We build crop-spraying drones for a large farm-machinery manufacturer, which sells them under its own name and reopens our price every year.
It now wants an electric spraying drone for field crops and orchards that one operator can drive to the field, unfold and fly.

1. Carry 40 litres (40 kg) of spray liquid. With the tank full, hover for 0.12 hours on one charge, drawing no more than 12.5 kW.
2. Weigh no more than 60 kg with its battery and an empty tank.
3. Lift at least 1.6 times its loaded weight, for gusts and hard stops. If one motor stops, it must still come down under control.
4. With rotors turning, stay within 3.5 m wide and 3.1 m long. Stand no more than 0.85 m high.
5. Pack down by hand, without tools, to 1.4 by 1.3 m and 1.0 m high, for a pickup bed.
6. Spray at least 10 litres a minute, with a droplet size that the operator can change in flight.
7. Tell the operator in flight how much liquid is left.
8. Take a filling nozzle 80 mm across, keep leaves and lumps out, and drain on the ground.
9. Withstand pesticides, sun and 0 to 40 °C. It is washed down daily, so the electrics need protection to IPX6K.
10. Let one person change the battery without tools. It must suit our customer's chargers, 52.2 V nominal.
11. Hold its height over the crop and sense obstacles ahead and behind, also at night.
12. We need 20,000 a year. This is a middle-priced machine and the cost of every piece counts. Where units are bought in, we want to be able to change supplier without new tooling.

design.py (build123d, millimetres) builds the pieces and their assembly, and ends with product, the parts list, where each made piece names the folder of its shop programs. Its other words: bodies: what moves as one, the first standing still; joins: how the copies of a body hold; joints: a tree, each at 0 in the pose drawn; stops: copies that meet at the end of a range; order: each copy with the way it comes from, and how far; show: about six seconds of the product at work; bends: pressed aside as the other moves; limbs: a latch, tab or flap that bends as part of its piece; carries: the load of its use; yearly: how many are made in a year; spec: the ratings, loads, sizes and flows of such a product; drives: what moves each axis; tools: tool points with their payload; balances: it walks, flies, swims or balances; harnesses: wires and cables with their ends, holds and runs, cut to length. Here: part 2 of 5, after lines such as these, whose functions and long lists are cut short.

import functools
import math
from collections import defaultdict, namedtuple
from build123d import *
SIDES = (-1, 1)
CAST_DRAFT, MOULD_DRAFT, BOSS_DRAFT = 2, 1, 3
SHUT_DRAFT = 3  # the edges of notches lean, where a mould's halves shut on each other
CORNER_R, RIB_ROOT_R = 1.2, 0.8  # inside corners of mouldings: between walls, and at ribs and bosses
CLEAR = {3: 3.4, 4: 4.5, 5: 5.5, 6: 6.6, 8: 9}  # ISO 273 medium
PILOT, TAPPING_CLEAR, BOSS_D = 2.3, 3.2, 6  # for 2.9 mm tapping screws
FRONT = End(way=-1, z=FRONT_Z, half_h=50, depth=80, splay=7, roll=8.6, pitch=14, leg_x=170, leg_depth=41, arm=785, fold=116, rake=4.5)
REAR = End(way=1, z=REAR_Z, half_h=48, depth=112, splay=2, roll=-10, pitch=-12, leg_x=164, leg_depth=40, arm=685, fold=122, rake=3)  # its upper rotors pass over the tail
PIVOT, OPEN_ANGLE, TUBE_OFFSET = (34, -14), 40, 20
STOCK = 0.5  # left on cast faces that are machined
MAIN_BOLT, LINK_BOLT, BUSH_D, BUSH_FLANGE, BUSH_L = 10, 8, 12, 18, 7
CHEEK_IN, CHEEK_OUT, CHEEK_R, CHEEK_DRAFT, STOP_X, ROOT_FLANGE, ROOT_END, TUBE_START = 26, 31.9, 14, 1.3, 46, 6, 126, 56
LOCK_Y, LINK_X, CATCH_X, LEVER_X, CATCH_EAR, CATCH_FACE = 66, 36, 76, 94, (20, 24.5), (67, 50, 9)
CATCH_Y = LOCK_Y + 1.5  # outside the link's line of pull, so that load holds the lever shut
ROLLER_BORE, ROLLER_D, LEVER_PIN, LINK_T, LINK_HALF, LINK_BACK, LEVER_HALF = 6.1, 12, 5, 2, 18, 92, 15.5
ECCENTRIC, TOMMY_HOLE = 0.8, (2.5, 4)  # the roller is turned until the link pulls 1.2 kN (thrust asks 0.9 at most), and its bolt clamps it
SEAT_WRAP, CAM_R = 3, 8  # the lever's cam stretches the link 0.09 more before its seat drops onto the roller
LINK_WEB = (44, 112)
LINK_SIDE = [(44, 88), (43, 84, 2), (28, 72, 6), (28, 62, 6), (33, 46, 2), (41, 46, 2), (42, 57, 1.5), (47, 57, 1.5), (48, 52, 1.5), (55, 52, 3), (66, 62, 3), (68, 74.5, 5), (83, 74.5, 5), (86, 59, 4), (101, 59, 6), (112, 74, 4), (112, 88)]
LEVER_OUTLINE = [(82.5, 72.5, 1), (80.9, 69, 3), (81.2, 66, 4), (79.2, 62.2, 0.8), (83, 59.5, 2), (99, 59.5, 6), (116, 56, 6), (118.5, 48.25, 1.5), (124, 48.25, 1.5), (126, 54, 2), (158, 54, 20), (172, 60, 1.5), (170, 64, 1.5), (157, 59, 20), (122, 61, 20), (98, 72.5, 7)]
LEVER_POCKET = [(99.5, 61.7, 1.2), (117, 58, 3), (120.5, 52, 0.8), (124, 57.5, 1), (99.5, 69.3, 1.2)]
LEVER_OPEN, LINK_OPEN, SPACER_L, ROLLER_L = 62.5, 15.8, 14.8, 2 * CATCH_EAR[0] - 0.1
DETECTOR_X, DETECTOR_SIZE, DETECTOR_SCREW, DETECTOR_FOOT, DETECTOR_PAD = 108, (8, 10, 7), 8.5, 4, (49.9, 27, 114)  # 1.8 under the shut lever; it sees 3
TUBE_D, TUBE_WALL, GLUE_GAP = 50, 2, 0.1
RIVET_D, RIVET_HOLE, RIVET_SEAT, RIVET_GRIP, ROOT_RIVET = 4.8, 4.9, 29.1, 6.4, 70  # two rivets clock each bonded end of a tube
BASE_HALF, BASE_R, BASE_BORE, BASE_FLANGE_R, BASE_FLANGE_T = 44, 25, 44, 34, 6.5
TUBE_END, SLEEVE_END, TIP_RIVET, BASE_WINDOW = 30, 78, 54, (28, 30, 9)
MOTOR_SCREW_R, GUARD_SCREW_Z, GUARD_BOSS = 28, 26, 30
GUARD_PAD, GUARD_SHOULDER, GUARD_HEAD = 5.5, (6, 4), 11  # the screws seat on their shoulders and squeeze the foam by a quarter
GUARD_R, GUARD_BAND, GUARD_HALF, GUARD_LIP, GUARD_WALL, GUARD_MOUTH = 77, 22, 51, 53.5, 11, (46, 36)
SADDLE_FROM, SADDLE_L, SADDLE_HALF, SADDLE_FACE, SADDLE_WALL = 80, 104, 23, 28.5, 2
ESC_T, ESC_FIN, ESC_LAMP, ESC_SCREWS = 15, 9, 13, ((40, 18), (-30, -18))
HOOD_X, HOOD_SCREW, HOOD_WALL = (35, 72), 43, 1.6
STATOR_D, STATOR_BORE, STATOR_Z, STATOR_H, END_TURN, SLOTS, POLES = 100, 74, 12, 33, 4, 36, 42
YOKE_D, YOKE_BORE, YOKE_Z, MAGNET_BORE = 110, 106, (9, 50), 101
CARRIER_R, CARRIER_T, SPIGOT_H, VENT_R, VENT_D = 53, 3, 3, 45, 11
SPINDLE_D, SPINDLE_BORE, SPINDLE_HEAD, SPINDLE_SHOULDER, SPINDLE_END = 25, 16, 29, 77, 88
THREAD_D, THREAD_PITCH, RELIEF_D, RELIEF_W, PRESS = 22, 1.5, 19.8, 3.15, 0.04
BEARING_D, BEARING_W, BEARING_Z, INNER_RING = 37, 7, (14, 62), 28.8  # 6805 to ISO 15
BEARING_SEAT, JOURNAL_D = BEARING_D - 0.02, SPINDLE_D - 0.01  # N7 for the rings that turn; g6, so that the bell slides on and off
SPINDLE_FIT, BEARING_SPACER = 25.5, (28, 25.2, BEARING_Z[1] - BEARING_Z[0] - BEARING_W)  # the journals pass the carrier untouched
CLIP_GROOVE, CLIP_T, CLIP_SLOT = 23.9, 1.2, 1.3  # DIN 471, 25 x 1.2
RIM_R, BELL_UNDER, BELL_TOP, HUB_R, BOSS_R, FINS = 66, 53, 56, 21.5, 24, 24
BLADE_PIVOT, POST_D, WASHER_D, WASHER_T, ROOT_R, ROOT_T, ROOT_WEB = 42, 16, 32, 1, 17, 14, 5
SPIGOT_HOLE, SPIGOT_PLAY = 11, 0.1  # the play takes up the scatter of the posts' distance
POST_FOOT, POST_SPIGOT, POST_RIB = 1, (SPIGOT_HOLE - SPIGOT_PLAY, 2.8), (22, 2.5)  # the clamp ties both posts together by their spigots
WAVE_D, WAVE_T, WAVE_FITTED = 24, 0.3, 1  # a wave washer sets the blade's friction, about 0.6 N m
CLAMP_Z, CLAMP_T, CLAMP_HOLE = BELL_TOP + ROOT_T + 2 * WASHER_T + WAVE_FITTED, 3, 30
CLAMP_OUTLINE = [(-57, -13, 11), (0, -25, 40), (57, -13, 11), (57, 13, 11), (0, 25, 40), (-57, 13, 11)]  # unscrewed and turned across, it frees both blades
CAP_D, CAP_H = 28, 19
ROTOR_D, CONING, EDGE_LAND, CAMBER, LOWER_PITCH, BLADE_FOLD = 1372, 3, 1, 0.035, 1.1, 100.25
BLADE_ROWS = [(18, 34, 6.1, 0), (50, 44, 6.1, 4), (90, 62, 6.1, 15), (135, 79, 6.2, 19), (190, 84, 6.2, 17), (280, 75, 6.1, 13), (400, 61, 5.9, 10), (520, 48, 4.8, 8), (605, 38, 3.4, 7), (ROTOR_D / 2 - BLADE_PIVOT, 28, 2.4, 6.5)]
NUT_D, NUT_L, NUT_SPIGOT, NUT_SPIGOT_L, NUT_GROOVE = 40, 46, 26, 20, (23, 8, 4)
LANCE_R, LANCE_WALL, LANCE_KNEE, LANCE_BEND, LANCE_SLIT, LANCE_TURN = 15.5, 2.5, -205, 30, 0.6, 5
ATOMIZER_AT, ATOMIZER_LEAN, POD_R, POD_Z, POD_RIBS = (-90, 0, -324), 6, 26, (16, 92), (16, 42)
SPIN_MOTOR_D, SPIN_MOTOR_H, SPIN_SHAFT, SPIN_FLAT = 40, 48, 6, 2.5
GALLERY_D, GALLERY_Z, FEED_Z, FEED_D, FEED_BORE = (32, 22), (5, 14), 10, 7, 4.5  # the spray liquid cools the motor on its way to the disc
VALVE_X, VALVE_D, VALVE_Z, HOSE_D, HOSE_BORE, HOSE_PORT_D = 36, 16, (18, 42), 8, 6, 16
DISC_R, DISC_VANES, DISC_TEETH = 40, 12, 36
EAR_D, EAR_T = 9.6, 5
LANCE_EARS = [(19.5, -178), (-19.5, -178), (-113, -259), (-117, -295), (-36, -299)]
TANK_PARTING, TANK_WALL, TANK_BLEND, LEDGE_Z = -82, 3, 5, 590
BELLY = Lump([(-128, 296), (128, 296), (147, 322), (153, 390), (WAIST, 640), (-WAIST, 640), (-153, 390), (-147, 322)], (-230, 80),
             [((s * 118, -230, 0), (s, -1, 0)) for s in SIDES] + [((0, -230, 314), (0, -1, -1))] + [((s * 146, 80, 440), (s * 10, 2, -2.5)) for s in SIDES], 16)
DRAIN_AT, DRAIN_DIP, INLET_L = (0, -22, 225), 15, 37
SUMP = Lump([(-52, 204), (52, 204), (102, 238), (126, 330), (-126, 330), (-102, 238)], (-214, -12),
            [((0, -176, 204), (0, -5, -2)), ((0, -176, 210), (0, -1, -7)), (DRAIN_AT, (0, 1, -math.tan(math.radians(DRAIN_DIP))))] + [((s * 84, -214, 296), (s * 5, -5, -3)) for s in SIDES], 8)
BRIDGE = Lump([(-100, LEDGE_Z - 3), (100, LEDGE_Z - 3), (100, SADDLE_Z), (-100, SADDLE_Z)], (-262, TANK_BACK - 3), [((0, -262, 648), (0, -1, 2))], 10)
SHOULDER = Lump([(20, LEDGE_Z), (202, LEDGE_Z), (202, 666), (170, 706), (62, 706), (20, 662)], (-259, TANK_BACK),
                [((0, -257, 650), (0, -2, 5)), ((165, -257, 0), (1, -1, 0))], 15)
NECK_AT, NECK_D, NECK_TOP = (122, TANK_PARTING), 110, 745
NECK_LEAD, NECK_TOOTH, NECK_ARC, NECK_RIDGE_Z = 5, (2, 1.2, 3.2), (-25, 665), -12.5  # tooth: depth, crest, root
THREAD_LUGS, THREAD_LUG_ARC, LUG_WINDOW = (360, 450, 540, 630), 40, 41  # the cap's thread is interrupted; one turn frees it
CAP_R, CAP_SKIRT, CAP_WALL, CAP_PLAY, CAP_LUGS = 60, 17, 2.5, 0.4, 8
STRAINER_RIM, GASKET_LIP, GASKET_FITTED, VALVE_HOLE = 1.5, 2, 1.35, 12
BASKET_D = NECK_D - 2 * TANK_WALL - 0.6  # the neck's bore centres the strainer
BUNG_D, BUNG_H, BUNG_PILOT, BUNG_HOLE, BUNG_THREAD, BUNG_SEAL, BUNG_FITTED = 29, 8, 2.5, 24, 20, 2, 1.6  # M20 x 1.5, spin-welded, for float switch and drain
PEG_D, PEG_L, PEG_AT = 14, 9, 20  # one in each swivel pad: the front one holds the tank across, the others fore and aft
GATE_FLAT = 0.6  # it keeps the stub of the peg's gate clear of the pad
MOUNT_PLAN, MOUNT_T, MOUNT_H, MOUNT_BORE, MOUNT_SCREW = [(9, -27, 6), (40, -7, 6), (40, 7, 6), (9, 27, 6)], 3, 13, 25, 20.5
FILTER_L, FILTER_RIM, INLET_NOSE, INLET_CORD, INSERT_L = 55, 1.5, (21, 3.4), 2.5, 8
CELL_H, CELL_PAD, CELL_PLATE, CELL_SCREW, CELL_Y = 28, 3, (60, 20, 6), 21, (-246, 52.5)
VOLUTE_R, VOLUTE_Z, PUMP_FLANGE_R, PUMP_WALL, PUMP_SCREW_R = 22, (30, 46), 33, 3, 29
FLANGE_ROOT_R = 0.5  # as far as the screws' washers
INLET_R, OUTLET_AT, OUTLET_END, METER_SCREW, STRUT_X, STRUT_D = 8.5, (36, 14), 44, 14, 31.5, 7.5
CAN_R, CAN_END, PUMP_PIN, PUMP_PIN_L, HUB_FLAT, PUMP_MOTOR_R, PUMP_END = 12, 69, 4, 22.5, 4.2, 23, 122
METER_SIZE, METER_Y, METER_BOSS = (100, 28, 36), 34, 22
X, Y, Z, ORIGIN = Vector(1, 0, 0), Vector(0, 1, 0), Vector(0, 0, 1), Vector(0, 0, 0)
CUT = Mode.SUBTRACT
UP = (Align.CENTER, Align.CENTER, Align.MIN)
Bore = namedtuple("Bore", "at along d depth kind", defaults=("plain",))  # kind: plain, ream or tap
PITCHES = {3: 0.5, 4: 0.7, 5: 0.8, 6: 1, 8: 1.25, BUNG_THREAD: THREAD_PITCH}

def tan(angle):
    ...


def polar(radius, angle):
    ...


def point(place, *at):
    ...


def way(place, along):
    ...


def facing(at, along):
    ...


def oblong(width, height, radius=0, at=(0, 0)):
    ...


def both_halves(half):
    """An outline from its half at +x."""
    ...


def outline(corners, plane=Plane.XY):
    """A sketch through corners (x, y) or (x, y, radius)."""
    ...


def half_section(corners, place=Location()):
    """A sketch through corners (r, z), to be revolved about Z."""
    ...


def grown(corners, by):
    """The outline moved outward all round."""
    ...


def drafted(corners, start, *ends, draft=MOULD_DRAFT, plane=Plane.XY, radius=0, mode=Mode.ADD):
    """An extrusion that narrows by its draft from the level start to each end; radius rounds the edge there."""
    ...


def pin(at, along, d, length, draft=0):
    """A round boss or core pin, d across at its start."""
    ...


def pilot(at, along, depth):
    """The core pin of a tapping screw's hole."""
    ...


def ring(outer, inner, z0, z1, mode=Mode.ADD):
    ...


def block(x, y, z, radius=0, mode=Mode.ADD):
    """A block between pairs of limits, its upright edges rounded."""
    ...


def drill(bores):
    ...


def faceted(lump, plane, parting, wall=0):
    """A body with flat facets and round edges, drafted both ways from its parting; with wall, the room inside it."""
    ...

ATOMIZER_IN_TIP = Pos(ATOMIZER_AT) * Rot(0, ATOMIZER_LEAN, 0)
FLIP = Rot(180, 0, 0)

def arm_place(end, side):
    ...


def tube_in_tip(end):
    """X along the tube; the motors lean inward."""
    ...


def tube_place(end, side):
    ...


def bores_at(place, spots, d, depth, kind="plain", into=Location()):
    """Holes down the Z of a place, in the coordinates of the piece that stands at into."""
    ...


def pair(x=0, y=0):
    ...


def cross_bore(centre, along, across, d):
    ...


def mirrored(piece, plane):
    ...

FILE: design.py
LINK_HOLES = [(LINK_X, LINK_BOLT + 0.2), (LEVER_X, LEVER_PIN + 0.2)]


def make_lock_link():
    bend = LINK_BACK - 2 * LINK_T
    with BuildPart() as link:
        extrude(outline([(bend - 1, -LINK_HALF), (LINK_BACK, -LINK_HALF, 2 * LINK_T), (LINK_BACK, LINK_HALF, 2 * LINK_T), (bend - 1, LINK_HALF)], Plane.YZ.offset(LINK_WEB[0])), LINK_WEB[1] - LINK_WEB[0], dir=X)
        extrude(outline(oblong(20, 2 * (LINK_HALF - LINK_T), LINK_T, (LINK_BACK - LINK_T - 10, 0)), Plane.YZ), 120, dir=X, mode=CUT)
        split(bisect_by=Plane((0, bend, 0), z_dir=Y))
        for side in SIDES:
            extrude(outline(LINK_SIDE, Plane.XY.offset(side * LINK_HALF)), LINK_T, dir=Z * -side)
        drill([Bore((x, LOCK_Y, LINK_HALF), -Z, d, 2 * LINK_HALF + 1) for x, d in LINK_HOLES])
    return link.part


LEVER_BORES = [Bore((LEVER_X, LOCK_Y, LEVER_HALF), -Z, LEVER_PIN - 0.02, 2 * LEVER_HALF + 1, "ream")]


def lever_nose():
    """The lip's end, the crest between seat and cam, and the cam's end."""
    roller, crest = Vector(CATCH_X, CATCH_Y), math.degrees(math.atan2(LOCK_Y - CATCH_Y, LEVER_X - CATCH_X)) + SEAT_WRAP
    cam = roller + polar(ROLLER_D / 2 + CAM_R, crest)
    return [tuple(p)[:2] for p in (roller - Y * (ROLLER_D / 2), roller + polar(ROLLER_D / 2, crest), cam + polar(CAM_R, 125))]


def lever_casting():
    with BuildPart() as lever:
        drafted(LEVER_OUTLINE, 0, LEVER_HALF, draft=1.5)
        drafted(LEVER_POCKET, LEVER_HALF, 1.5, draft=2.5, mode=CUT)
        add([pin((LEVER_X, LOCK_Y, LEVER_HALF), -Z, LEVER_PIN - STOCK, LEVER_HALF, 2), pin((LEVER_X - 7, LOCK_Y - 1.2, LEVER_HALF), -Z, 4.4, LEVER_HALF - 1.5, 2)], mode=CUT)
        mirror(about=Plane.XY)
    return lever.part


def make_lock_lever():
    """Its cam rides over the catch roller, and its seat lies past centre; the lip keeps the link from swinging out."""
    lip, crest, top = lever_nose()
    with BuildPart() as lever:
        add(lever_casting())
        with BuildSketch():
            with BuildLine():
                RadiusArc(lip, crest, -ROLLER_D / 2)
                RadiusArc(crest, top, CAM_R)
                Polyline(top, (lip[0], top[1]), lip)
            make_face()
        extrude(amount=LEVER_HALF, both=True, mode=CUT)
        drill(LEVER_BORES)
    return lever.part


ROLLER_BORES = [Bore((0, ECCENTRIC, ROLLER_L), -Z, ROLLER_BORE, ROLLER_L + 1), cross_bore(Z * TOMMY_HOLE[1], Y, ROLLER_D, TOMMY_HOLE[0])]


def make_catch_roller():
    """An eccentric, set with a pin in its cross hole."""
    with BuildPart() as roller:
        ring(ROLLER_D, 0, 0, ROLLER_L)
        drill(ROLLER_BORES)
    return roller.part


def make_arm_detector():
    wide, long, high = DETECTOR_SIZE
    with BuildPart() as switch:
        extrude(outline(oblong(wide, 2 * DETECTOR_SCREW + 7, 3)), DETECTOR_FOOT, dir=Z)
        extrude(outline(oblong(wide, long)), high, dir=Z)
        drill([Bore((*at, 0), Z, CLEAR[3], high) for at in pair(y=DETECTOR_SCREW)])
    return switch.part


LEAD_CLIP = Pos(22, 24, CHEEK_IN + (STOP_X - 22) * tan(CHEEK_DRAFT)) * Rot(0, CHEEK_DRAFT, 0) * FLIP


def make_lead_clip():
    with BuildPart() as clip:  # it holds the detector's lead inside the hinge
        block((-4, 4), (-5, 5), (0, 1.2), 1)
        block((-3, 3), (-2.6, 2.6), (1.2, 5.6))
        drill([Bore((-3, 0, 3), X, 2.9, 7)])
    return clip.part


def sleeve(outer, inner, length):
    with BuildPart() as tube:
        ring(outer, inner, 0, length)
    return tube.part


def make_hinge_bush():
    with BuildPart() as bush:
        ring(BUSH_FLANGE, MAIN_BOLT + 0.02, 0, 1)
        ring(BUSH_D + PRESS, MAIN_BOLT + 0.02, 1 - BUSH_L, 0)
    return bush.part


def arm_tube(end):
    """Its inner end has rivet holes for the left and for the right arm."""
    length = end.arm - TUBE_END - TUBE_START
    hands = [tube_place(end, side).inverse() * arm_place(end, side) for side in SIDES]
    with BuildPart() as tube:
        ring(TUBE_D, TUBE_D - 2 * TUBE_WALL, 0, length)
        drill([cross_bore(Z * (TIP_RIVET - TUBE_END), Y, TUBE_D, RIVET_HOLE)] + [cross_bore(point(root, ROOT_RIVET, TUBE_OFFSET, 0), way(root, Z), TUBE_D, RIVET_HOLE) for root in hands])
    return tube.part


# ---------------------------------------------------------------- arm tip

MOTOR_SCREWS = [polar(MOTOR_SCREW_R, a) for a in range(45, 360, 90)]
GUARD_BORES = [Bore((0, s * GUARD_BOSS, k * GUARD_SCREW_Z), Y * -s, 4, 11, "tap") for s in SIDES for k in SIDES]


def inward(end):
    return way(tube_in_tip(end), -X)


def tip_rivets(end):
    return [Bore(inward(end) * TIP_RIVET + Y * (s * RIVET_SEAT), Y * -s, RIVET_HOLE, RIVET_GRIP) for s in SIDES]


def base_cores(end):
    """The rooms that the three slides form: lower, upper, and the tube's socket."""
    ends = [pin(Z * (s * (BASE_HALF + STOCK)), Z * -s, BASE_BORE - 2 * STOCK, BASE_HALF + STOCK, 3.2) for s in SIDES]
    socket = [(0, 10), (16.5, 10), (17.5, 23), (22.1, TUBE_END + STOCK), (24.8, SLEEVE_END), (0, SLEEVE_END)]
    return ends + [(facing(ORIGIN, inward(end)) * Solid.revolve(half_section(socket), 360, Axis.Z)).cut(*ends)]


@functools.cache
def base_casting(end):
    top, under = BASE_HALF + STOCK, BASE_HALF - BASE_FLANGE_T
    quarter = [(BASE_R, under - 0.5, 1), (BASE_FLANGE_R, under + 0.5), (BASE_FLANGE_R, top), (0, top)]
    with BuildPart() as base:
        revolve(half_section(quarter + [(p[0], -p[1], *p[2:]) for p in reversed(quarter)]), Axis.Z)
        revolve(half_section([(0, 5), (20, 5), (21, 21), (28.5, TUBE_END + 1), (28.5, SLEEVE_END), (0, SLEEVE_END)], facing(ORIGIN, inward(end))), Axis(ORIGIN, inward(end)))
        add([pin(Vector(b.at) + b.along * 10, -b.along, 2 * b.d + 2, 10, BOSS_DRAFT) for b in tip_rivets(end) + GUARD_BORES])
        add(base_cores(end), mode=CUT)
        for side in SIDES:
            drafted(oblong(*BASE_WINDOW, (3, 0)), side * 30, side * 5, draft=5, plane=Plane.XZ, mode=CUT)
    return base.part


def motor_base(end):
    with BuildPart() as base:
        add(base_casting(end))
        for side in SIDES:
            face = Z * (side * BASE_HALF)
            split(bisect_by=Plane(face, z_dir=Z * -side))
            drill([Bore(face, Z * -side, BASE_BORE, SPIGOT_H + 1)] + [Bore(face + Vector(at), Z * -side, 5, BASE_FLANGE_T + 2) for at in MOTOR_SCREWS])
        drill([Bore(inward(end) * SLEEVE_END, -inward(end), TUBE_D + GLUE_GAP, SLEEVE_END - TUBE_END)] + tip_rivets(end) + GUARD_BORES)
        add(pin(inward(end) * SLEEVE_END, -inward(end), TUBE_D + GLUE_GAP + 1, 1, 45), mode=CUT)
    return base.part


def make_motor_base():
    return motor_base(FRONT)


def make_rear_motor_base():
    return motor_base(REAR)


def guard_barrel(inset):
    quarter = [(GUARD_R - inset, GUARD_BAND - inset / 3, 10), (GUARD_LIP + 5 - inset / 2, GUARD_HALF - inset), (0, GUARD_HALF - inset + 3)]
    return Solid.revolve(half_section(quarter + [(p[0], -p[1], *p[2:]) for p in reversed(quarter)]), 360, Axis.Z)


def guard_mouth():
    start, half = GUARD_MOUTH
    return drafted(oblong(60, 2 * half, 8, (-start - 30, 0)), 1, -54, draft=6, plane=Plane.XZ, mode=Mode.PRIVATE)


def guard_pins():
    return [pin((0, GUARD_BOSS + GUARD_PAD, z), Y, GUARD_HEAD + 0.6, 50, -1) + pin((0, GUARD_BOSS - 1, z), Y, GUARD_SHOULDER[0] + 0.2, 8, -1) for z in (-GUARD_SCREW_Z, GUARD_SCREW_Z)]


def make_motor_guard():
    with BuildPart() as guard:
        add(guard_barrel(0))
        add([guard_barrel(GUARD_WALL), pin(Z * -60, Z, 2 * GUARD_LIP, 120)], mode=CUT)
        split(bisect_by=Plane.XZ, keep=Keep.BOTTOM)
        add(guard_mouth(), mode=CUT)
        add([pin((0, GUARD_BOSS, z), Y, 21, 45, -CAST_DRAFT) & guard_barrel(GUARD_WALL / 2) for z in (-GUARD_SCREW_Z, GUARD_SCREW_Z)])
        add(guard_pins(), mode=CUT)
    return guard.part


def make_guard_screw():
    across, long = GUARD_SHOULDER
    with BuildPart() as bolt:
        revolve(half_section([(0, -7), (2, -7), (2, 0), (across / 2, 0), (across / 2, long), (GUARD_HEAD / 2, long), (GUARD_HEAD / 2, long + 1.5), (0, long + 1.5)]), Axis.Z)
        with BuildSketch(Plane.XY.offset(long + 1.5)):
            RegularPolygon(1.25, 6, major_radius=False)
        extrude(amount=-3, mode=CUT)
    return bolt.part


def make_esc_saddle():
    """Z out of the tube's side, X along the tube."""
    seat = TUBE_D + GLUE_GAP
    with BuildPart() as saddle:
        drafted(oblong(SADDLE_L, 2 * SADDLE_HALF, 4), SADDLE_FACE, 12)
        with BuildPart(mode=CUT):
            drafted(grown(oblong(SADDLE_L, 2 * SADDLE_HALF, 4), -SADDLE_WALL), SADDLE_FACE, 19)
            add([pin(X * -SADDLE_L, X, seat + 2 * SADDLE_WALL, 2 * SADDLE_L)] + [pin((*at, SADDLE_FACE), -Z, BOSS_D + 1, 12, -MOULD_DRAFT) for at in ESC_SCREWS], mode=CUT)
        add([pin(X * -SADDLE_L, X, seat, 2 * SADDLE_L)] + [pilot((*at, SADDLE_FACE), -Z, 8) for at in ESC_SCREWS], mode=CUT)
    return saddle.part


def make_speed_controller():
    half = SADDLE_L / 2
    with BuildPart() as case:
        block((-half + ESC_LAMP, half), (-SADDLE_HALF - 1, SADDLE_HALF + 1), (0, ESC_T), 2)
        block((half - 18, half), (-SADDLE_HALF - 1, SADDLE_HALF + 1), (ESC_T, ESC_T + ESC_FIN), 2)
        with Locations((-3, 0, ESC_T)), GridLocations(5.5, 0, 12, 1):
            Box(2, 2 * SADDLE_HALF, ESC_FIN, align=UP)
        for x, y in ESC_SCREWS:
            block((x - 4.5, x + 4.5), (y * 0.75, y * 1.5), (3, 30), mode=CUT)
        drill([Bore((*at, 3), -Z, TAPPING_CLEAR, 4) for at in ESC_SCREWS] + [Bore((HOOD_SCREW, 0, ESC_T + ESC_FIN), -Z, 4, 7)])
    return case.part


HOOD_ENDS = [Plane((x, 0, 1), z_dir=(-side, 0, -tan(SHUT_DRAFT))) for x, side in zip(HOOD_X, SIDES)]


def hood_core():
    return drafted(oblong(300, 2 * SADDLE_HALF + 2.2), ESC_T + ESC_FIN, 0, draft=-MOULD_DRAFT, mode=Mode.PRIVATE)


def make_plug_hood():
    """It shields the speed controller's plugs as far as the motor guard."""
    with BuildPart() as hood:
        drafted(oblong(HOOD_X[1] - HOOD_X[0], 2 * (SADDLE_HALF + HOOD_WALL + 1.5), 0, (sum(HOOD_X) / 2, 0)), 1, ESC_T + ESC_FIN + HOOD_WALL)
        fillet(hood.edges().filter_by(Axis.X).group_by(Axis.Z)[-1], 2)
        for end in HOOD_ENDS:
            split(bisect_by=end)
        add([hood_core(), pin((HOOD_SCREW, 0, 0), Z, CLEAR[4], 30)], mode=CUT)
    return hood.part


def make_arm_lamp():
    with BuildPart() as lens:
        block((-SADDLE_L / 2, ESC_LAMP - SADDLE_L / 2), (-SADDLE_HALF, SADDLE_HALF), (0, ESC_T + 5))
        fillet(lens.edges().group_by(Axis.X)[0], 4)
    return lens.part


# ---------------------------------------------------------------- motor and rotor

STATOR_TOP = STATOR_Z + STATOR_H
STATOR_SEAT, SPINDLE_SEAT, SPIGOT_R, YOKE_SEAT, CUP_TOP = STATOR_BORE / 2 - 0.02, (SPINDLE_FIT - PRESS) / 2, BASE_BORE / 2 - 0.03, YOKE_BORE / 2 - 0.02, STATOR_TOP - 4
LEAD_ANGLE = 130  # where the phase leads leave the stator


def carrier_section(stock):
    """Flange, stator cup, spigot and the boss that holds the spindle; with stock, as cast."""
    lean, boss = stock * 1.6, BEARING_Z[0]
    return [(SPINDLE_SEAT - stock - lean, -SPIGOT_H - stock), (SPIGOT_R + stock, -SPIGOT_H - stock), (SPIGOT_R + 1.5 * stock, -stock), (CARRIER_R + 1.5 * stock, -stock), (CARRIER_R + stock, CARRIER_T),
            (38.8, CARRIER_T), (38.4, STATOR_Z + stock), (STATOR_SEAT + stock + lean, STATOR_Z + stock), (STATOR_SEAT + stock, CUP_TOP - 0.7 - stock), (STATOR_SEAT - 0.7, CUP_TOP), (34.6, CUP_TOP), (33.3, CARRIER_T, 0.8),
            (17.2, CARRIER_T, 1), (16.5, boss - 2), (14.4, boss - 1.2), (14.2, boss + stock), (SPINDLE_SEAT - stock, boss + stock)]


def stator_carrier(stock=0):
    with BuildPart() as carrier:
        revolve(half_section(carrier_section(stock)), Axis.Z)
        add([pin((*polar(VENT_R, LEAD_ANGLE + a), CARRIER_T + 0.1), -Z, VENT_D, 5, 6) for a in range(36, 360, 36)], mode=CUT)
        drafted(oblong(VENT_D, 20, 4, (VENT_R - 0.4, 0)), CARRIER_T + 0.1, -2, draft=6, plane=Plane.XY.rotated((0, 0, LEAD_ANGLE)), mode=CUT)
    return carrier.part


CARRIER_BORES = [Bore((*at, CARRIER_T), -Z, CLEAR[5], CARRIER_T + 1) for at in MOTOR_SCREWS]


def make_stator_carrier():
    with BuildPart() as carrier:
        add(stator_carrier())
        drill(CARRIER_BORES)
    return carrier.part


CLIP_Z = BEARING_Z[1] + BEARING_W
SPINDLE_FOOT, SPINDLE_LEAD = -2 * SPIGOT_H, (BEARING_Z[0] - 2, BEARING_Z[0] - 0.5)


def make_spindle():
    """It stands still and is hollow: hose and leads pass through the lower rotor."""
    r, seat, thread = JOURNAL_D / 2, SPINDLE_FIT / 2, THREAD_D / 2
    with BuildPart() as spindle:
        revolve(half_section([(SPINDLE_BORE / 2, SPINDLE_FOOT), (SPINDLE_HEAD / 2, SPINDLE_FOOT), (SPINDLE_HEAD / 2, -SPIGOT_H), (seat, -SPIGOT_H), (seat, SPINDLE_LEAD[0]), (r, SPINDLE_LEAD[1]),
                              (r, SPINDLE_SHOULDER - 0.5), (r - 0.5, SPINDLE_SHOULDER), (thread, SPINDLE_SHOULDER), (thread, SPINDLE_END - 1), (thread - 1, SPINDLE_END), (SPINDLE_BORE / 2, SPINDLE_END)]), Axis.Z)
        ring(30, CLIP_GROOVE, CLIP_Z, CLIP_Z + CLIP_SLOT, mode=CUT)
        ring(30, RELIEF_D, SPINDLE_SHOULDER, SPINDLE_SHOULDER + RELIEF_W, mode=CUT)
    return spindle.part


def make_bearing_spacer():
    return sleeve(*BEARING_SPACER)


def make_stator():
    with BuildPart() as stack:
        with BuildSketch(Plane.XY.offset(STATOR_Z)):
            Circle(STATOR_D / 2)
            Circle(STATOR_BORE / 2, mode=CUT)
            with PolarLocations(STATOR_D / 2, SLOTS):
                Rectangle(3, 2, mode=CUT)
        extrude(amount=STATOR_H)
        for z in (STATOR_Z - END_TURN, STATOR_TOP):
            with Locations((0, 0, z)), PolarLocations(44, SLOTS, 5):
                Box(8, 6, END_TURN, align=UP)
    return stack.part


def make_magnet_ring():
    with BuildPart() as rotor:
        ring(YOKE_D, YOKE_BORE, *YOKE_Z)
        with Locations((0, 0, STATOR_Z)), PolarLocations(MAGNET_BORE / 2 + 1.5, POLES):
            Box(3, 6, STATOR_H, align=UP)
    return rotor.part


BOSS_TOP, POST_TOP, LEDGE_R, YOKE_SPIGOT = CLAMP_Z - 2, CLAMP_Z + POST_SPIGOT[1], 17, 4


def bell_section(stock):
    """Hub with two bearing seats, plate, rim and the spigot for the magnet ring; with stock, as cast."""
    seat, spigot, low, high, lean = BEARING_SEAT / 2 - stock, YOKE_SEAT + stock, BEARING_Z[0] + BEARING_W - stock, BEARING_Z[1] + stock, stock * 1.1
    return [(seat, BEARING_Z[0]), (HUB_R - 0.5, BEARING_Z[0]), (HUB_R + 0.5, BELL_UNDER, 1.5), (50, BELL_UNDER, 1), (50.6, YOKE_Z[1] - YOKE_SPIGOT), (spigot, YOKE_Z[1] - YOKE_SPIGOT),
            (spigot + stock / 2, YOKE_Z[1] - stock), (YOKE_D / 2, YOKE_Z[1] - stock), (YOKE_D / 2 + 0.2, BELL_UNDER), (RIM_R + 1.5 * stock, BELL_UNDER), (RIM_R + stock, BELL_TOP),
            (BOSS_R + 0.4, BELL_TOP), (BOSS_R - 0.3, BOSS_TOP), (seat, BOSS_TOP), (seat - lean, high), (LEDGE_R, high), (LEDGE_R - 1.2, BELL_UNDER), (LEDGE_R, low), (seat - lean, low)]


BELL_VENTS = [polar(33, a) for a in (70, 110, 250, 290)]  # a key reaches the motor's four screws through them
BELL_BORES = [Bore((*at, POST_TOP), -Z, 6, POST_TOP - BELL_UNDER + POST_RIB[1] + 1, "tap") for at in pair(x=BLADE_PIVOT)]


def blade_post(stock):
    r, spigot = POST_D / 2, POST_SPIGOT[0] / 2
    if stock:
        return pin(Z * BELL_TOP, Z, POST_D + 2 * POST_FOOT + stock, POST_TOP - BELL_TOP + stock, CAST_DRAFT)
    section = [(0, BELL_UNDER), (r + 2, BELL_UNDER), (r + 2, BELL_TOP), (r, BELL_TOP, POST_FOOT), (r, CLAMP_Z), (spigot, CLAMP_Z), (spigot, POST_TOP), (0, POST_TOP)]
    return Solid.revolve(half_section(section), 360, Axis.Z)


def bell(stock=0):
    with BuildPart() as wheel:
        revolve(half_section(bell_section(stock)), Axis.Z)
        fin = drafted(oblong(10.5, 2, 0, (RIM_R - 6, 0)), BELL_UNDER + 0.2, YOKE_Z[1] + 0.3, draft=6, mode=Mode.PRIVATE)
        with PolarLocations(0, FINS):
            add(fin)
        add([pin((*at, BELL_UNDER - 0.1), Z, 15, 5, -6) for at in BELL_VENTS], mode=CUT)
        for side in SIDES:  # a rib under each post, from hub to the magnet ring's spigot
            drafted(oblong(32, POST_RIB[0], 0, (side * 34.5, 0)), BELL_UNDER + 0.2, BELL_UNDER - POST_RIB[1], draft=10)
        add([Pos(at) * blade_post(stock) for at in pair(x=BLADE_PIVOT)])
        add([pin(Vector(b.at) + Z, b.along, 4.7, b.depth + 1, 1.6) for b in BELL_BORES], mode=CUT)
    return wheel.part


def make_rotor_bell():
    with BuildPart() as wheel:
        add(bell())
        drill(BELL_BORES)
    return wheel.part


CLAMP_BORES = [Bore((*at, CLAMP_T), -Z, SPIGOT_HOLE, CLAMP_T + 1, "ream") for at in pair(x=BLADE_PIVOT)]


def make_blade_clamp():
    with BuildPart() as plate:
        extrude(outline(CLAMP_OUTLINE), CLAMP_T, dir=Z)
        drill([Bore(ORIGIN, Z, CLAMP_HOLE, CLAMP_T + 1)] + CLAMP_BORES)
    return plate.part


def make_wave_washer():
    """Three waves, drawn 0.2 higher than they sit."""
    bore, rise = POST_D / 2 + 0.3, (WAVE_FITTED + 0.2 - WAVE_T) / 2
    strip = lambda a: half_section(oblong(WAVE_D / 2 - bore, WAVE_T, 0, ((WAVE_D / 2 + bore) / 2, WAVE_FITTED / 2 + polar(rise, 3 * a)[0])), Rot(0, 0, a))
    with BuildPart() as washer:
        for start in (0, 180):
            loft([strip(start + a) for a in range(0, 181, 20)], ruled=True)
    return washer.part


def make_circlip():
    with BuildPart() as clip:
        with BuildSketch():
            with Locations((0, 0.6)):
                Circle(CLIP_GROOVE / 2 + 2.4)
            with Locations((0, -CLIP_GROOVE / 2 - 1.5)):
                RectangleRounded(12, 5, 1)
            Circle(CLIP_GROOVE / 2, mode=CUT)
            Rectangle(3.6, 20, align=(Align.CENTER, Align.MAX), mode=CUT)
            with Locations((0, -CLIP_GROOVE / 2 - 1.8)), GridLocations(7.8, 0, 2, 1):
                Circle(1, mode=CUT)
        extrude(amount=CLIP_T)
    return clip.part


CAP_THREAD, CAP_BORE = 13, 17


def make_spindle_cap():
    r, core = CAP_D / 2, (THREAD_D - THREAD_PITCH) / 2
    with BuildPart() as cap:
        revolve(half_section([(THREAD_D / 2, 0), (r - 0.5, 0), (r, 0.5), (r, CAP_H - 2), (r - 2, CAP_H), (0, CAP_H), (0, CAP_BORE), (core, CAP_BORE), (core, CAP_THREAD), (THREAD_D / 2, CAP_THREAD)]), Axis.Z)
    return cap.part


def aerofoil(x, chord, thick, angle):
    """A cambered section with a narrow land at each edge, and its mass well forward against flutter; the leading edge is at +Y."""
    rise, camber = (x - BLADE_ROWS[0][0]) * tan(CONING), CAMBER * chord * min(angle / 6, 1)

    def spot(f, side):
        half = EDGE_LAND / 2 + (thick - EDGE_LAND) * 2.04 * f**0.6 * (1 - f) ** 2
        y = (0.42 - f) * chord * math.cos(math.radians(angle))
        return x, y, rise + y * tan(angle) + camber * (4 * f * (1 - f) - 0.6) + side * half

    stations = (0, 0.06, 0.18, 0.38, 0.6, 0.8, 1)
    skins = [Edge.make_spline([Vector(spot(f, s)) for f in stations], parameters=list(stations)) for s in SIDES]
    return Face(Wire([skins[0], Edge.make_line(spot(1, -1), spot(1, 1)), skins[1], Edge.make_line(spot(0, 1), spot(0, -1))]))

@functools.cache
def blade(pitch):
    root = [(-ROOT_R, -ROOT_R, ROOT_R - 1), (20, -ROOT_R, 4), (20, ROOT_R, 4), (-ROOT_R, ROOT_R, ROOT_R - 1)]
    with BuildPart() as wing:
        loft([aerofoil(x, chord, thick, angle * pitch) for x, chord, thick, angle in BLADE_ROWS])
        drafted(root, 0, -ROOT_T / 2, ROOT_T / 2)
        for side in SIDES:
            drafted(grown(root, -2.8), side * ROOT_T / 2, side * ROOT_WEB / 2, mode=CUT)
            add(pin(ORIGIN, Z * side, POST_D + 8, ROOT_T / 2, MOULD_DRAFT))
        add([pin(ORIGIN, Z * s, POST_D + 0.2, ROOT_T, -0.6) for s in SIDES], mode=CUT)
    return wing.part


def make_upper_blade_ccw():
    return blade(1)


def make_upper_blade_cw():
    return mirrored(blade(1), Plane.XZ)


def make_lower_blade_ccw():
    return blade(LOWER_PITCH)


def make_lower_blade_cw():
    return mirrored(blade(LOWER_PITCH), Plane.XZ)


AERIAL_SEAT = SPINDLE_END - SPINDLE_SHOULDER


def make_link_aerial():
    """Its spigot stands still in the spindle, plugged, while the nut is tightened."""
    spigot = SPINDLE_BORE / 2 - 0.1
    with BuildPart() as aerial:
        revolve(half_section([(0, AERIAL_SEAT - 4), (spigot, AERIAL_SEAT - 4), (spigot, AERIAL_SEAT), (10, AERIAL_SEAT), (10, CAP_THREAD), (5.5, CAP_THREAD), (5.5, 40), (4.5, 131, 3), (0, 131)]), Axis.Z)
    return aerial.part


def make_aerial_nut():
    with BuildPart() as union:
        revolve(half_section([(THREAD_D / 2, 0), (15, 0), (15, 16), (7, 38), (5.7, 38), (5.7, CAP_THREAD), (THREAD_D / 2, CAP_THREAD)]), Axis.Z)
    return union.part


# ---------------------------------------------------------------- lance and atomizer

NUT_TOP = -BASE_HALF - SPINDLE_SHOULDER
NUT_BORE, NUT_END = 19, NUT_TOP - NUT_L - NUT_SPIGOT_L


def make_lance_nut():
    r, spigot, core, end = NUT_D / 2, NUT_SPIGOT / 2, (THREAD_D - THREAD_PITCH) / 2, NUT_L + NUT_SPIGOT_L
    with BuildPart() as nut:
        revolve(half_section([(THREAD_D / 2, 0), (r - 1, 0), (r, 1), (r, NUT_L - 14), (r - 3, NUT_L), (spigot, NUT_L), (spigot, end - 0.5), (spigot - 0.5, end), (SPINDLE_BORE / 2, end),
                              (SPINDLE_BORE / 2, NUT_BORE), (core, NUT_BORE), (core, CAP_THREAD), (THREAD_D / 2, CAP_THREAD)]), Axis.Z)
        ring(30, NUT_GROOVE[0], NUT_L + NUT_GROOVE[1], NUT_L + sum(NUT_GROOVE[1:]), mode=CUT)
    return nut.part


def lance_body(wall, past=0):
    """Stem, dog-leg and motor pod; with wall, the room inside."""
    top, into_pod = NUT_TOP - NUT_L + past, point(ATOMIZER_IN_TIP, 8, 0, POD_Z[1] - 25)
    r, roof = POD_R - wall, POD_Z[1] - wall
    with BuildPart() as body:
        with BuildLine(Plane.XZ) as path:
            FilletPolyline((0, top), (0, LANCE_KNEE), (into_pod.X, into_pod.Z), radius=LANCE_BEND)
        with BuildSketch(Plane.XY.offset(top)):
            Circle(LANCE_R - wall)
        sweep(path=path.line)
        add(ATOMIZER_IN_TIP * Solid.revolve(half_section([(0, POD_Z[0] - past), (r, POD_Z[0] - past), (r, roof - 3, 12 - wall), (0, roof)]), 360, Axis.Z))
    return body.part


def hose_port():
    return ATOMIZER_IN_TIP * pin((VALVE_X, 0, VALVE_Z[0] - 1), Z, VALVE_D, 72)


def lance_half(ear, hole):
    groove_top = NUT_TOP - NUT_L - NUT_GROOVE[1]
    rib = lambda inner, outer, z0, z1: Solid.revolve(half_section([(inner, z0 + 0.15), (outer, z0), (outer, z1), (inner, z1 - 0.15)]), 360, Axis.Z)
    with BuildPart() as shell:
        add([lance_body(0), ATOMIZER_IN_TIP * pin((VALVE_X, 0, VALVE_Z[0]), Z, VALVE_D + 2 * LANCE_WALL + 1, VALVE_Z[1] - VALVE_Z[0])])
        add(ATOMIZER_IN_TIP * drafted(oblong(16, VALVE_Z[1] - VALVE_Z[0] - 2, 0, (POD_R + 2, sum(VALVE_Z) / 2)), 0, -8, plane=Plane.XZ, mode=Mode.PRIVATE))
        add([pin((x, 0, z), Y, EAR_D, ear, BOSS_DRAFT) for x, z in LANCE_EARS])
        add([lance_body(LANCE_WALL, 1), hose_port()], mode=CUT)
        add([ATOMIZER_IN_TIP * rib(SPIN_MOTOR_D / 2, POD_R - 1, z + 0.5, z + 3) for z in POD_RIBS])
        add(rib(NUT_GROOVE[0] / 2 + 0.2, LANCE_R - 1, groove_top - NUT_GROOVE[2], groove_top))
        add([pin((x, 0, z), Y, hole + 0.1, ear + 1, 0.6) for x, z in LANCE_EARS], mode=CUT)
        split(bisect_by=Plane.XZ.offset(-LANCE_SLIT / 2), keep=Keep.BOTTOM)
    return shell.part


def make_lance_body():
    return lance_half(EAR_T + 3, PILOT)


def make_lance_cover():
    return mirrored(lance_half(EAR_T, TAPPING_CLEAR), Plane.XZ)


def make_atomizer_motor():
    with BuildPart() as case:
        ring(SPIN_MOTOR_D, 0, 2, SPIN_MOTOR_H + 2)
        ring(SPIN_MOTOR_D + 5, 0, POD_RIBS[0] + 3, POD_RIBS[1] + 0.5)
        ring(SPIN_SHAFT + 0.1, 0, 2, 30, mode=CUT)
        ring(*GALLERY_D, *GALLERY_Z, mode=CUT)
        drill([Bore((SPIN_MOTOR_D / 2, 0, FEED_Z), -X, FEED_D + 0.04, 6), Bore((-sum(GALLERY_D) / 4, 0, 2), Z, FEED_BORE, 4)])
    return case.part


def make_atomizer_shaft():
    with BuildPart() as shaft:
        ring(SPIN_SHAFT, 0, -13, 29.9)
        block((SPIN_FLAT, 5), (-5, 5), (-13, 0), mode=CUT)
        ring(3, 0, -13, -4, mode=CUT)
    return shaft.part


def make_atomizer_disc():
    """A catch area round the hub, channel vanes, and a ring of taller teeth that break the film."""
    with BuildPart() as disc:
        revolve(half_section([(1.7, -15.5), (4, -15.5), (4.2, -19), (7, -19), (7.6, -11), (11, -10.5), (11.2, -13), (13, -13), (14, -10.3), (DISC_R - 2.2, -9), (DISC_R - 2, -13), (DISC_R - 0.2, -13), (DISC_R, -6.5),
                              (5.7, -8), (5.5, -1), (1.7, -1)]), Axis.Z)
        vane = drafted(oblong(16, 1.6, 0, (25, 0)), -8, -4, draft=CAST_DRAFT, mode=Mode.PRIVATE)
        tooth = drafted(oblong(2.4, 3.4, 0, (DISC_R - 1.8, 0)), -7, -2, draft=CAST_DRAFT, mode=Mode.PRIVATE)
        with PolarLocations(0, DISC_VANES):
            add(vane)
        with PolarLocations(0, DISC_TEETH):
            add(tooth)
        with BuildSketch(Plane.XY.offset(-13)):
            Circle(SPIN_SHAFT / 2 + 0.02)
            with Locations((SPIN_FLAT + 2.02, 0)):
                Rectangle(4, 8, mode=CUT)
        extrude(amount=13, taper=-0.6, mode=CUT)
    return disc.part


VALVE_TOP, NOZZLE = VALVE_Z[1] + 8, (GALLERY_D[0] / 2, 0, FEED_Z)


def make_drip_valve():
    knee = Vector(VALVE_X, 0, FEED_Z)
    spout = Vector(NOZZLE) - knee
    with BuildPart() as valve:
        add([pin(knee, Z, 8, VALVE_TOP - FEED_Z), pin((VALVE_X, 0, VALVE_Z[0]), Z, VALVE_D, VALVE_Z[1] - VALVE_Z[0]), pin(knee, spout, FEED_D, spout.length)])
        add([pin((VALVE_X, 0, z), Z, VALVE_D + 3, 3) for z in (VALVE_Z[0] - 3, VALVE_Z[1])] + [pin(knee - Z * 5, Z, 13, 11)])
        add([pin(knee - Z * 3, Z, HOSE_BORE, VALVE_TOP), pin(knee, spout, FEED_BORE, spout.length + 1)], mode=CUT)
    return valve.part


# ---------------------------------------------------------------- tank and pumps

ACROSS = Plane((0, 0, 0), x_dir=Z, z_dir=Y)  # its sketches are (z, x)
NECK = Pos(*NECK_AT, NECK_TOP)
FLOAT = facing(Vector(SUMP.facets[0][0]) + Vector(0, -2, 5) * 5.2, SUMP.facets[0][1])
DRAIN = facing((0, TANK_PARTING + 18, SUMP.outline[0][1] + 18 * tan(CAST_DRAFT)), (0, tan(CAST_DRAFT), -1))
PUMPS = Pos(DRAIN_AT) * Rot(-DRAIN_DIP, 0, 0) * Pos(0, INLET_L, 0)
MOUNT = PUMPS * Pos(0, -INLET_L, 0) * Rot(-90, 0, 0)
TANK_BORES = bores_at(MOUNT, [(0, 0)], 2 * INLET_R + 4, 2 * TANK_WALL + 1) + [b for place in (FLOAT, DRAIN) for b in bores_at(place, [(0, 0)], BUNG_HOLE, 2 * TANK_WALL + 1)]
BUNG_BORE = Bore(Z * BUNG_H, -Z, BUNG_THREAD, BUNG_H + BUNG_PILOT + 2 * THREAD_PITCH, "tap")


@functools.cache
def tank_form():
    lump = lambda shape: faceted(shape._replace(outline=[(z, x) for x, z in shape.outline]), ACROSS, TANK_PARTING)
    with BuildPart() as form:
        add(lump(SHOULDER))
        mirror(about=Plane.YZ)
        for shape in (BRIDGE, BELLY, SUMP):
            add(lump(shape))
        for amount in (TANK_BLEND, -TANK_BLEND):  # blends the inside corners
            offset(amount=amount, kind=Kind.ARC)
        add(NECK * pin(Z * -CAP_SKIRT, -Z, NECK_D, 73))
        fillet([e for e in form.edges() if abs(math.dist(tuple(e @ 0.5)[:2], NECK_AT) - NECK_D / 2) < 0.01 and max((e @ 0).Z, (e @ 1).Z) < NECK_TOP - 20], TANK_BLEND)
    return form.part


def thread_place(z, angle):
    """A place on the helix that passes the level z at angle 0."""
    return Pos(0, 0, z + NECK_LEAD * angle / 360) * Rot(0, 0, angle)


def neck_thread(root, crest, z, start, end):
    _, tip, foot = NECK_TOOTH
    sunk = root + math.copysign(1, root - crest)
    section = half_section([(sunk, -foot / 2 - 0.5), (crest, -tip / 2), (crest, tip / 2), (sunk, foot / 2 + 0.5)])
    return thread_place(z, start) * Solid.sweep(section, Edge.make_helix(NECK_LEAD, NECK_LEAD * (end - start) / 360, root), is_frenet=True)


def neck_ridge():
    return NECK * neck_thread(NECK_D / 2, NECK_D / 2 + NECK_TOOTH[0], NECK_RIDGE_Z, *NECK_ARC)


def tank_body(past=0):
    with BuildPart() as body:
        add(tank_form())
        add(NECK * pin(Z * -CAP_SKIRT, Z, NECK_D, CAP_SKIRT + past))
    return body.part


def make_tank():
    with BuildPart() as tank:
        add(tank_body())
        with BuildPart(mode=CUT):
            add(tank_body(3 * TANK_WALL))
            offset(amount=-TANK_WALL, kind=Kind.ARC)
        add(neck_ridge())
        drill(TANK_BORES)
    return tank.part


CAP_SEAT, STRAINER_R = STRAINER_RIM + 2 * GASKET_FITTED, NECK_D / 2 - 0.8
CAP_CROWN = CAP_SEAT + 2 * CAP_WALL + 4
SKIRT_R, LUG_Z = NECK_D / 2 + NECK_TOOTH[0] + CAP_PLAY, NECK_RIDGE_Z - (NECK_TOOTH[1] + NECK_TOOTH[2] - CAP_PLAY) / 2  # the lugs bear under the neck's ridge


def lug_window(angle):
    """The mould reaches a lug's back through the top, outside the gasket's land, in place of an unscrewing core"""
    inner = SKIRT_R - NECK_TOOTH[0] - 0.1
    section = [(inner, 0), (SKIRT_R + 0.05, 0), (SKIRT_R + 0.25, CAP_SKIRT), (inner - CAP_SKIRT * tan(SHUT_DRAFT), CAP_SKIRT)]
    with BuildPart() as blade:
        revolve(half_section(section, Rot(0, 0, -THREAD_LUG_ARC)), Axis.Z, 2 * THREAD_LUG_ARC)
        drafted(oblong(SKIRT_R, LUG_WINDOW, 0, (SKIRT_R, 0)), 0, CAP_SKIRT, draft=-SHUT_DRAFT, mode=Mode.INTERSECT)
    return thread_place(LUG_Z, angle) * blade.solid()


def make_tank_cap():
    bore, top, hole = SKIRT_R, CAP_SEAT + CAP_WALL, VALVE_HOLE / 2
    with BuildPart() as cap:
        revolve(half_section([(hole, top + 4), (36, top + 4), (40, CAP_SEAT), (bore - 0.2, CAP_SEAT), (bore + 0.2, -CAP_SKIRT), (CAP_R, -CAP_SKIRT), (CAP_R - 0.5, top, 2),
                              (41.5, top), (37.5, CAP_CROWN), (hole, CAP_CROWN)]), Axis.Z)
        for angle in THREAD_LUGS:
            add(lug_window(angle), mode=CUT)
            add(neck_thread(bore, bore - NECK_TOOTH[0], LUG_Z, angle - THREAD_LUG_ARC / 2, angle + THREAD_LUG_ARC / 2))
        grip = drafted(oblong(9, 3.5, 1, (CAP_R + 2.5, 0)), -CAP_SKIRT, top - 3, draft=1.5, mode=Mode.PRIVATE)
        with PolarLocations(0, CAP_LUGS):
            add(grip)
        for side in SIDES:
            drafted(oblong(3, 24, 1, (0, side * 22)), top + 5, top + 16, draft=1.5)
    return cap.part


def make_cap_gasket():
    """A channel round the strainer's rim, which seals on neck and cap; drawn as it is sold."""
    with BuildPart() as gasket:
        ring(NECK_D + 0.5, BASKET_D, -GASKET_LIP, STRAINER_RIM + GASKET_LIP)
        ring(2 * STRAINER_R, 0, 0, STRAINER_RIM, mode=CUT)
    return gasket.part


def make_relief_valve():
    r = VALVE_HOLE / 2
    with BuildPart() as valve:
        revolve(half_section([(0, 5), (r + 1, 5), (r + 2.5, 3), (r + 2.5, 0), (r - 0.05, 0), (r - 0.05, -CAP_WALL - 0.1), (r + 0.5, -CAP_WALL - 0.1), (r - 1, -8), (0, -8)]), Axis.Z)
    return valve.part


def make_strainer():
    r = BASKET_D / 2
    with BuildPart() as basket:
        revolve(half_section([(0, -50), (r - 4, -50, 3), (r, 0), (STRAINER_R - 0.1, 0), (STRAINER_R, STRAINER_RIM), (r - 1.4, STRAINER_RIM), (r - 5.4, -48.5, 1.5), (0, -48.5)]), Axis.Z)
        with Locations((0, 0, -49)), PolarLocations(28, 24):
            Box(24, 1.5, 4, mode=CUT)
    return basket.part


def pump_place(side):
    """Z along a pump's axis, outward; X up."""
    return Plane(ORIGIN, x_dir=Z, z_dir=X * side).location


PUMP_SCREWS = [polar(PUMP_SCREW_R, a) for a in range(30, 360, 60)]
PUMP_BACK = VOLUTE_Z[1] - 4


def volute_core(side):
    section = [(0, 0), (INLET_R + 1, 0), (INLET_R + 1.4, VOLUTE_Z[0] - 1), (VOLUTE_R - 0.3, VOLUTE_Z[0] + 1, PUMP_WALL / 2), (VOLUTE_R, VOLUTE_Z[1]), (0, VOLUTE_Z[1])]
    return pump_place(side) * Solid.revolve(half_section(section), 360, Axis.Z)


def make_pump_mount():
    """Hot-plate welded to the sump, where its pilot enters the outlet; its socket takes the filter and the pumps' inlet."""
    with BuildPart() as mount:
        drafted(both_halves(MOUNT_PLAN), 0, MOUNT_T)
        add([pin(ORIGIN, Z, MOUNT_BORE + 2 * PUMP_WALL + 1, MOUNT_H, MOULD_DRAFT), pin(ORIGIN, -Z, 2 * INLET_R + 3.8, 2.5, BOSS_DRAFT)] + [pin((*at, 0), Z, 11, MOUNT_H, MOULD_DRAFT) for at in pair(y=MOUNT_SCREW)])
        add([pin(Z * MOUNT_T, Z, MOUNT_BORE - 0.06, MOUNT_H, -0.55), pin(Z * -3, Z, 2 * INLET_R, 7, -MOULD_DRAFT)] + [pin((*at, MOUNT_H), -Z, 5.08, MOUNT_H - MOUNT_T, 0.55) for at in pair(y=MOUNT_SCREW)], mode=CUT)  # the inserts are set hot
        add(pin(Z * MOUNT_H, -Z, MOUNT_BORE + 1.2, 2, 20), mode=CUT)  # leads the O-ring in
    return mount.part


def make_pump_insert():
    with BuildPart() as insert:  # its body, without the knurl that melts into the boss
        ring(5, 4, -INSERT_L, 0)
    return insert.part


def make_outlet_filter():
    r, rim = INLET_R - 0.3, MOUNT_BORE / 2 - 0.3
    with BuildPart() as thimble:
        revolve(half_section([(0, -FILTER_L), (r, -FILTER_L), (r, 0), (rim, 0), (rim, FILTER_RIM), (r - 0.8, FILTER_RIM), (r - 0.8, 1 - FILTER_L), (0, 1 - FILTER_L)]), Axis.Z)
        with Locations((0, 0, 3 - FILTER_L)), PolarLocations(r, 8):
            Box(4, 2.5, FILTER_L - 14, align=UP, mode=CUT)
    return thimble.part


def make_pump_body():
    """Both volutes on one inlet, which plugs into the pump mount; two screws hold it there, and a strut at each side steadies it."""
    tube, case = INLET_R + 1.2 + PUMP_WALL, VOLUTE_R + PUMP_WALL
    nose, foot, strut = INLET_L - MOUNT_T - FILTER_RIM, INLET_L - MOUNT_H, INLET_L - MOUNT_T
    half = [(tube, VOLUTE_Z[0] - 4, PUMP_WALL / 2), (case, VOLUTE_Z[0] - 2, 2), (case, VOLUTE_Z[1]), (0, VOLUTE_Z[1])]
    with BuildPart() as body:
        revolve(half_section(half + [(p[0], -p[1], *p[2:]) for p in reversed(half)], pump_place(1) * Rot(0, 0, -90)), Axis.X)
        add(pin(Y * (INLET_NOSE[1] - nose), Y, MOUNT_BORE - 0.4, nose - INLET_NOSE[1], -0.55))
        fillet(body.edges(Select.NEW), CORNER_R)
        add(pin(Y * -nose, Y, *INLET_NOSE, -0.55))
        drafted(oblong(3, 2 * MOUNT_SCREW), 0, foot, draft=0.6, plane=Plane.XZ)
        add([pin(Z * (s * MOUNT_SCREW), -Y, 9.5, foot, 0.6) for s in SIDES])
        add([pin(Z * (s * MOUNT_SCREW), -Y, CLEAR[4] + 0.3, foot, 0.55) for s in SIDES], mode=CUT)
        for side in SIDES:
            flange = pin(X * (side * VOLUTE_Z[1]), X * -side, 2 * PUMP_FLANGE_R, 6)
            add(flange & drafted(oblong(12, 80, 0, (side * (PUMP_BACK + 5.88), 0)), 0, -40, 40, draft=0.6, plane=Plane.XZ, mode=Mode.PRIVATE))
            fillet(body.edges(Select.NEW), FLANGE_ROOT_R)
            add(pin((side * STRUT_X, 0, 0), -Y, STRUT_D, strut, 0.6))
            add(pin((side * STRUT_X, -strut, 0), Y, 3, strut - case, MOULD_DRAFT), mode=CUT)
            add(pin((side * METER_SCREW, 0, 0), Y, BOSS_D + 1, METER_BOSS, MOULD_DRAFT))
            fillet(body.edges(Select.NEW), RIB_ROOT_R)
            add(pin((side * OUTLET_AT[0], 0, OUTLET_AT[1]), Y, 11, OUTLET_END, 0.6))
        add([volute_core(s) for s in SIDES] + [pin(Y * -INLET_L, Y, 2 * INLET_R, INLET_L, 0.6)], mode=CUT)
        for side in SIDES:
            add([pin((side * OUTLET_AT[0], OUTLET_END, OUTLET_AT[1]), -Y, HOSE_BORE + 0.7, OUTLET_END, 0.55), pilot((side * METER_SCREW, METER_BOSS, 0), -Y, 8.5)], mode=CUT)
            drill(bores_at(pump_place(side) * Pos(0, 0, VOLUTE_Z[1]), PUMP_SCREWS, CLEAR[3], 4.2))
    return body.part


CAN_FLANGE, SEAL_BORE, SEAL_CORD = VOLUTE_Z[1] + 3, 46, 1.5


PIN_SEAT = CAN_END - 4.8
CAN_BORES, CAN_RUN_OUT = [Bore((0, 0, PIN_SEAT), Z, 3, 6.9, "tap")], 0.9


def can_moulding():
    face, groove = VOLUTE_Z[1], SEAL_BORE / 2
    with BuildPart() as can:
        revolve(half_section([(CAN_R, face), (groove - 0.2, face), (groove - 0.15, face + 1.15), (groove + 1.85, face + 1.15), (groove + 1.9, face), (PUMP_FLANGE_R, face), (PUMP_FLANGE_R - 0.1, CAN_FLANGE),
                              (CAN_R + 1.3, CAN_FLANGE), (CAN_R + 1, CAN_END - 2), (4.2, CAN_END - 2), (4, CAN_END + 5), (0, CAN_END + 5), (0, PIN_SEAT + 7), (1.1, PIN_SEAT + 7),
                              (1.2, PIN_SEAT), (4, PIN_SEAT), (4.1, CAN_END - 4), (CAN_R - 0.3, CAN_END - 4)]), Axis.Z)
        drill([Bore((*at, face), Z, CLEAR[3], 4) for at in PUMP_SCREWS])
    return can.part


def make_pump_can():
    with BuildPart() as can:
        add(can_moulding())
        drill(CAN_BORES + [bore._replace(d=bore.d - PITCHES[bore.d], depth=bore.depth + CAN_RUN_OUT) for bore in CAN_BORES])
    return can.part


def make_pump_pin():
    with BuildPart() as axle:
        for across, z0, z1 in ((7, -PUMP_PIN_L - 2.5, -PUMP_PIN_L), (PUMP_PIN, -PUMP_PIN_L, 0), (3, 0, 6)):
            ring(across, 0, z0, z1)
        with BuildSketch(Plane.XY.offset(-PUMP_PIN_L - 2.5)):
            RegularPolygon(1, 6, major_radius=False)
        extrude(amount=1.8, mode=CUT)
    return axle.part


def o_ring(bore, cord):
    with BuildPart() as seal:
        Torus((bore + cord) / 2, cord / 2)
    return seal.part


MAGNET_Z, IMPELLER_BACK = (50, 63), VOLUTE_Z[1] - 1
SHROUD_R = 10  # the vanes stand free beyond it, so that the pressure on both sides is alike and leaves little thrust
IMPELLER_BORES = [Bore((0, 0, CAN_END - 5), -Z, PUMP_PIN + 0.2, 26)]


def impeller_moulding():
    bore, back = PUMP_PIN / 2 - 0.1, IMPELLER_BACK
    with BuildPart() as wheel:
        revolve(half_section([(bore, back - 3), (SHROUD_R, back - 2.8), (SHROUD_R + 0.05, back), (6.6, back), (6.5, MAGNET_Z[0]), (5, MAGNET_Z[0]), (4.87, CAN_END - 5), (bore - 0.25, CAN_END - 5)]), Axis.Z)
        drafted(oblong(4, 12, 0, (HUB_FLAT + 2, 0)), MAGNET_Z[0], CAN_END, draft=-0.6, mode=CUT)
        vane = drafted(oblong(11.5, 2, 0, (12.7, 0)), back, VOLUTE_Z[0] + 1, mode=Mode.PRIVATE)
        with PolarLocations(0, 6):
            add(vane)
    return wheel.part


def make_impeller():
    with BuildPart() as wheel:
        add(impeller_moulding())
        drill(IMPELLER_BORES)
    return wheel.part


def make_impeller_magnet():
    with BuildPart() as magnet:
        with BuildSketch():
            Circle(11)
            Circle(5.025, mode=CUT)
            with Locations((HUB_FLAT + 1.03, 0)):
                Rectangle(2, 8)
        extrude(amount=MAGNET_Z[1] - MAGNET_Z[0])
    return magnet.part


def make_pump_motor():
    with BuildPart() as case:
        revolve(half_section([(20, CAN_FLANGE), (PUMP_FLANGE_R, CAN_FLANGE), (PUMP_FLANGE_R, CAN_FLANGE + 3), (PUMP_MOTOR_R + 1, CAN_FLANGE + 3), (PUMP_MOTOR_R + 1, 84), (PUMP_MOTOR_R, 85), (PUMP_MOTOR_R, PUMP_END, 4),
                              (0, PUMP_END), (0, 110), (3.05, 110), (3.05, 80), (20, 80)]), Axis.Z)
        add(pin((2 - PUMP_MOTOR_R, 0, 93), -X, 12, 14))  # breather
        drill([Bore((*at, CAN_FLANGE), Z, CLEAR[3], 4) for at in PUMP_SCREWS])
    return case.part


def make_drive_magnet():
    with BuildPart() as cup:
        revolve(half_section([(CAN_R + 1.8, MAGNET_Z[0]), (19, MAGNET_Z[0]), (19, 79), (3, 79), (3, 109.9), (0, 109.9), (0, 76), (CAN_R + 1.8, 76)]), Axis.Z)
    return cup.part


METER_END = METER_Y + METER_SIZE[1] + 10


def make_flow_meter():
    wide, deep, high = METER_SIZE
    with BuildPart() as meter:
        block((-wide / 2, wide / 2), (METER_Y, METER_Y + deep), (-8, high - 8), 5)
        for side in SIDES:
            port, screw = Vector(side * OUTLET_AT[0], METER_Y, OUTLET_AT[1]), Vector(side * METER_SCREW, METER_BOSS, 0)
            add([pin(port + Y, Y, HOSE_D + 1, METER_END - METER_Y - 1), pin(screw, Y, 11, METER_Y - METER_BOSS + 1)])
            add([pin(port, Y, HOSE_BORE, METER_END), pin(port, Y, 10.2, OUTLET_END - METER_Y, 0.6), pin(screw, Y, TAPPING_CLEAR, 3), pin(screw + Y * 2, Y, 7.5, 60)], mode=CUT)
    return meter.part


def tank_bung_moulding():
    """Its pilot centres it in the drilled hole, and its face takes the seal, whatever the wall's thickness."""
    core, pilot_r = BUNG_THREAD / 2 - 1.1, BUNG_HOLE / 2 - 0.1
    with BuildPart() as bung:
        revolve(half_section([(core - 0.2, -BUNG_PILOT), (pilot_r - 0.2, -BUNG_PILOT), (pilot_r, 0), (BUNG_D / 2, 0), (BUNG_D / 2 - 0.2, BUNG_H), (core, BUNG_H)]), Axis.Z)
    return bung.part


def make_tank_bung():
    with BuildPart() as bung:
        add(tank_bung_moulding())
        drill([BUNG_BORE])
    return bung.part


def make_tank_peg():
    r = PEG_D / 2
    with BuildPart() as peg:
        revolve(half_section([(0, 0), (r, 0), (r - 0.1, CELL_PAD), (r - 3, PEG_L, 1), (2.2, PEG_L), (2, 3), (0, 3)]), Axis.Z)
        split(bisect_by=Plane((r - GATE_FLAT, 0, 0), z_dir=(-1, 0, -tan(CAST_DRAFT))))
    return peg.part


def make_drain_plug():
    with BuildPart() as stopper:
        ring(BUNG_THREAD, 0, -BUNG_H - BUNG_FITTED, 0)
        ring(BUNG_D - 1, 0, 0, 3)
        with BuildSketch():
            RegularPolygon(9.5, 6, major_radius=False)
        extrude(amount=9)
    return stopper.part
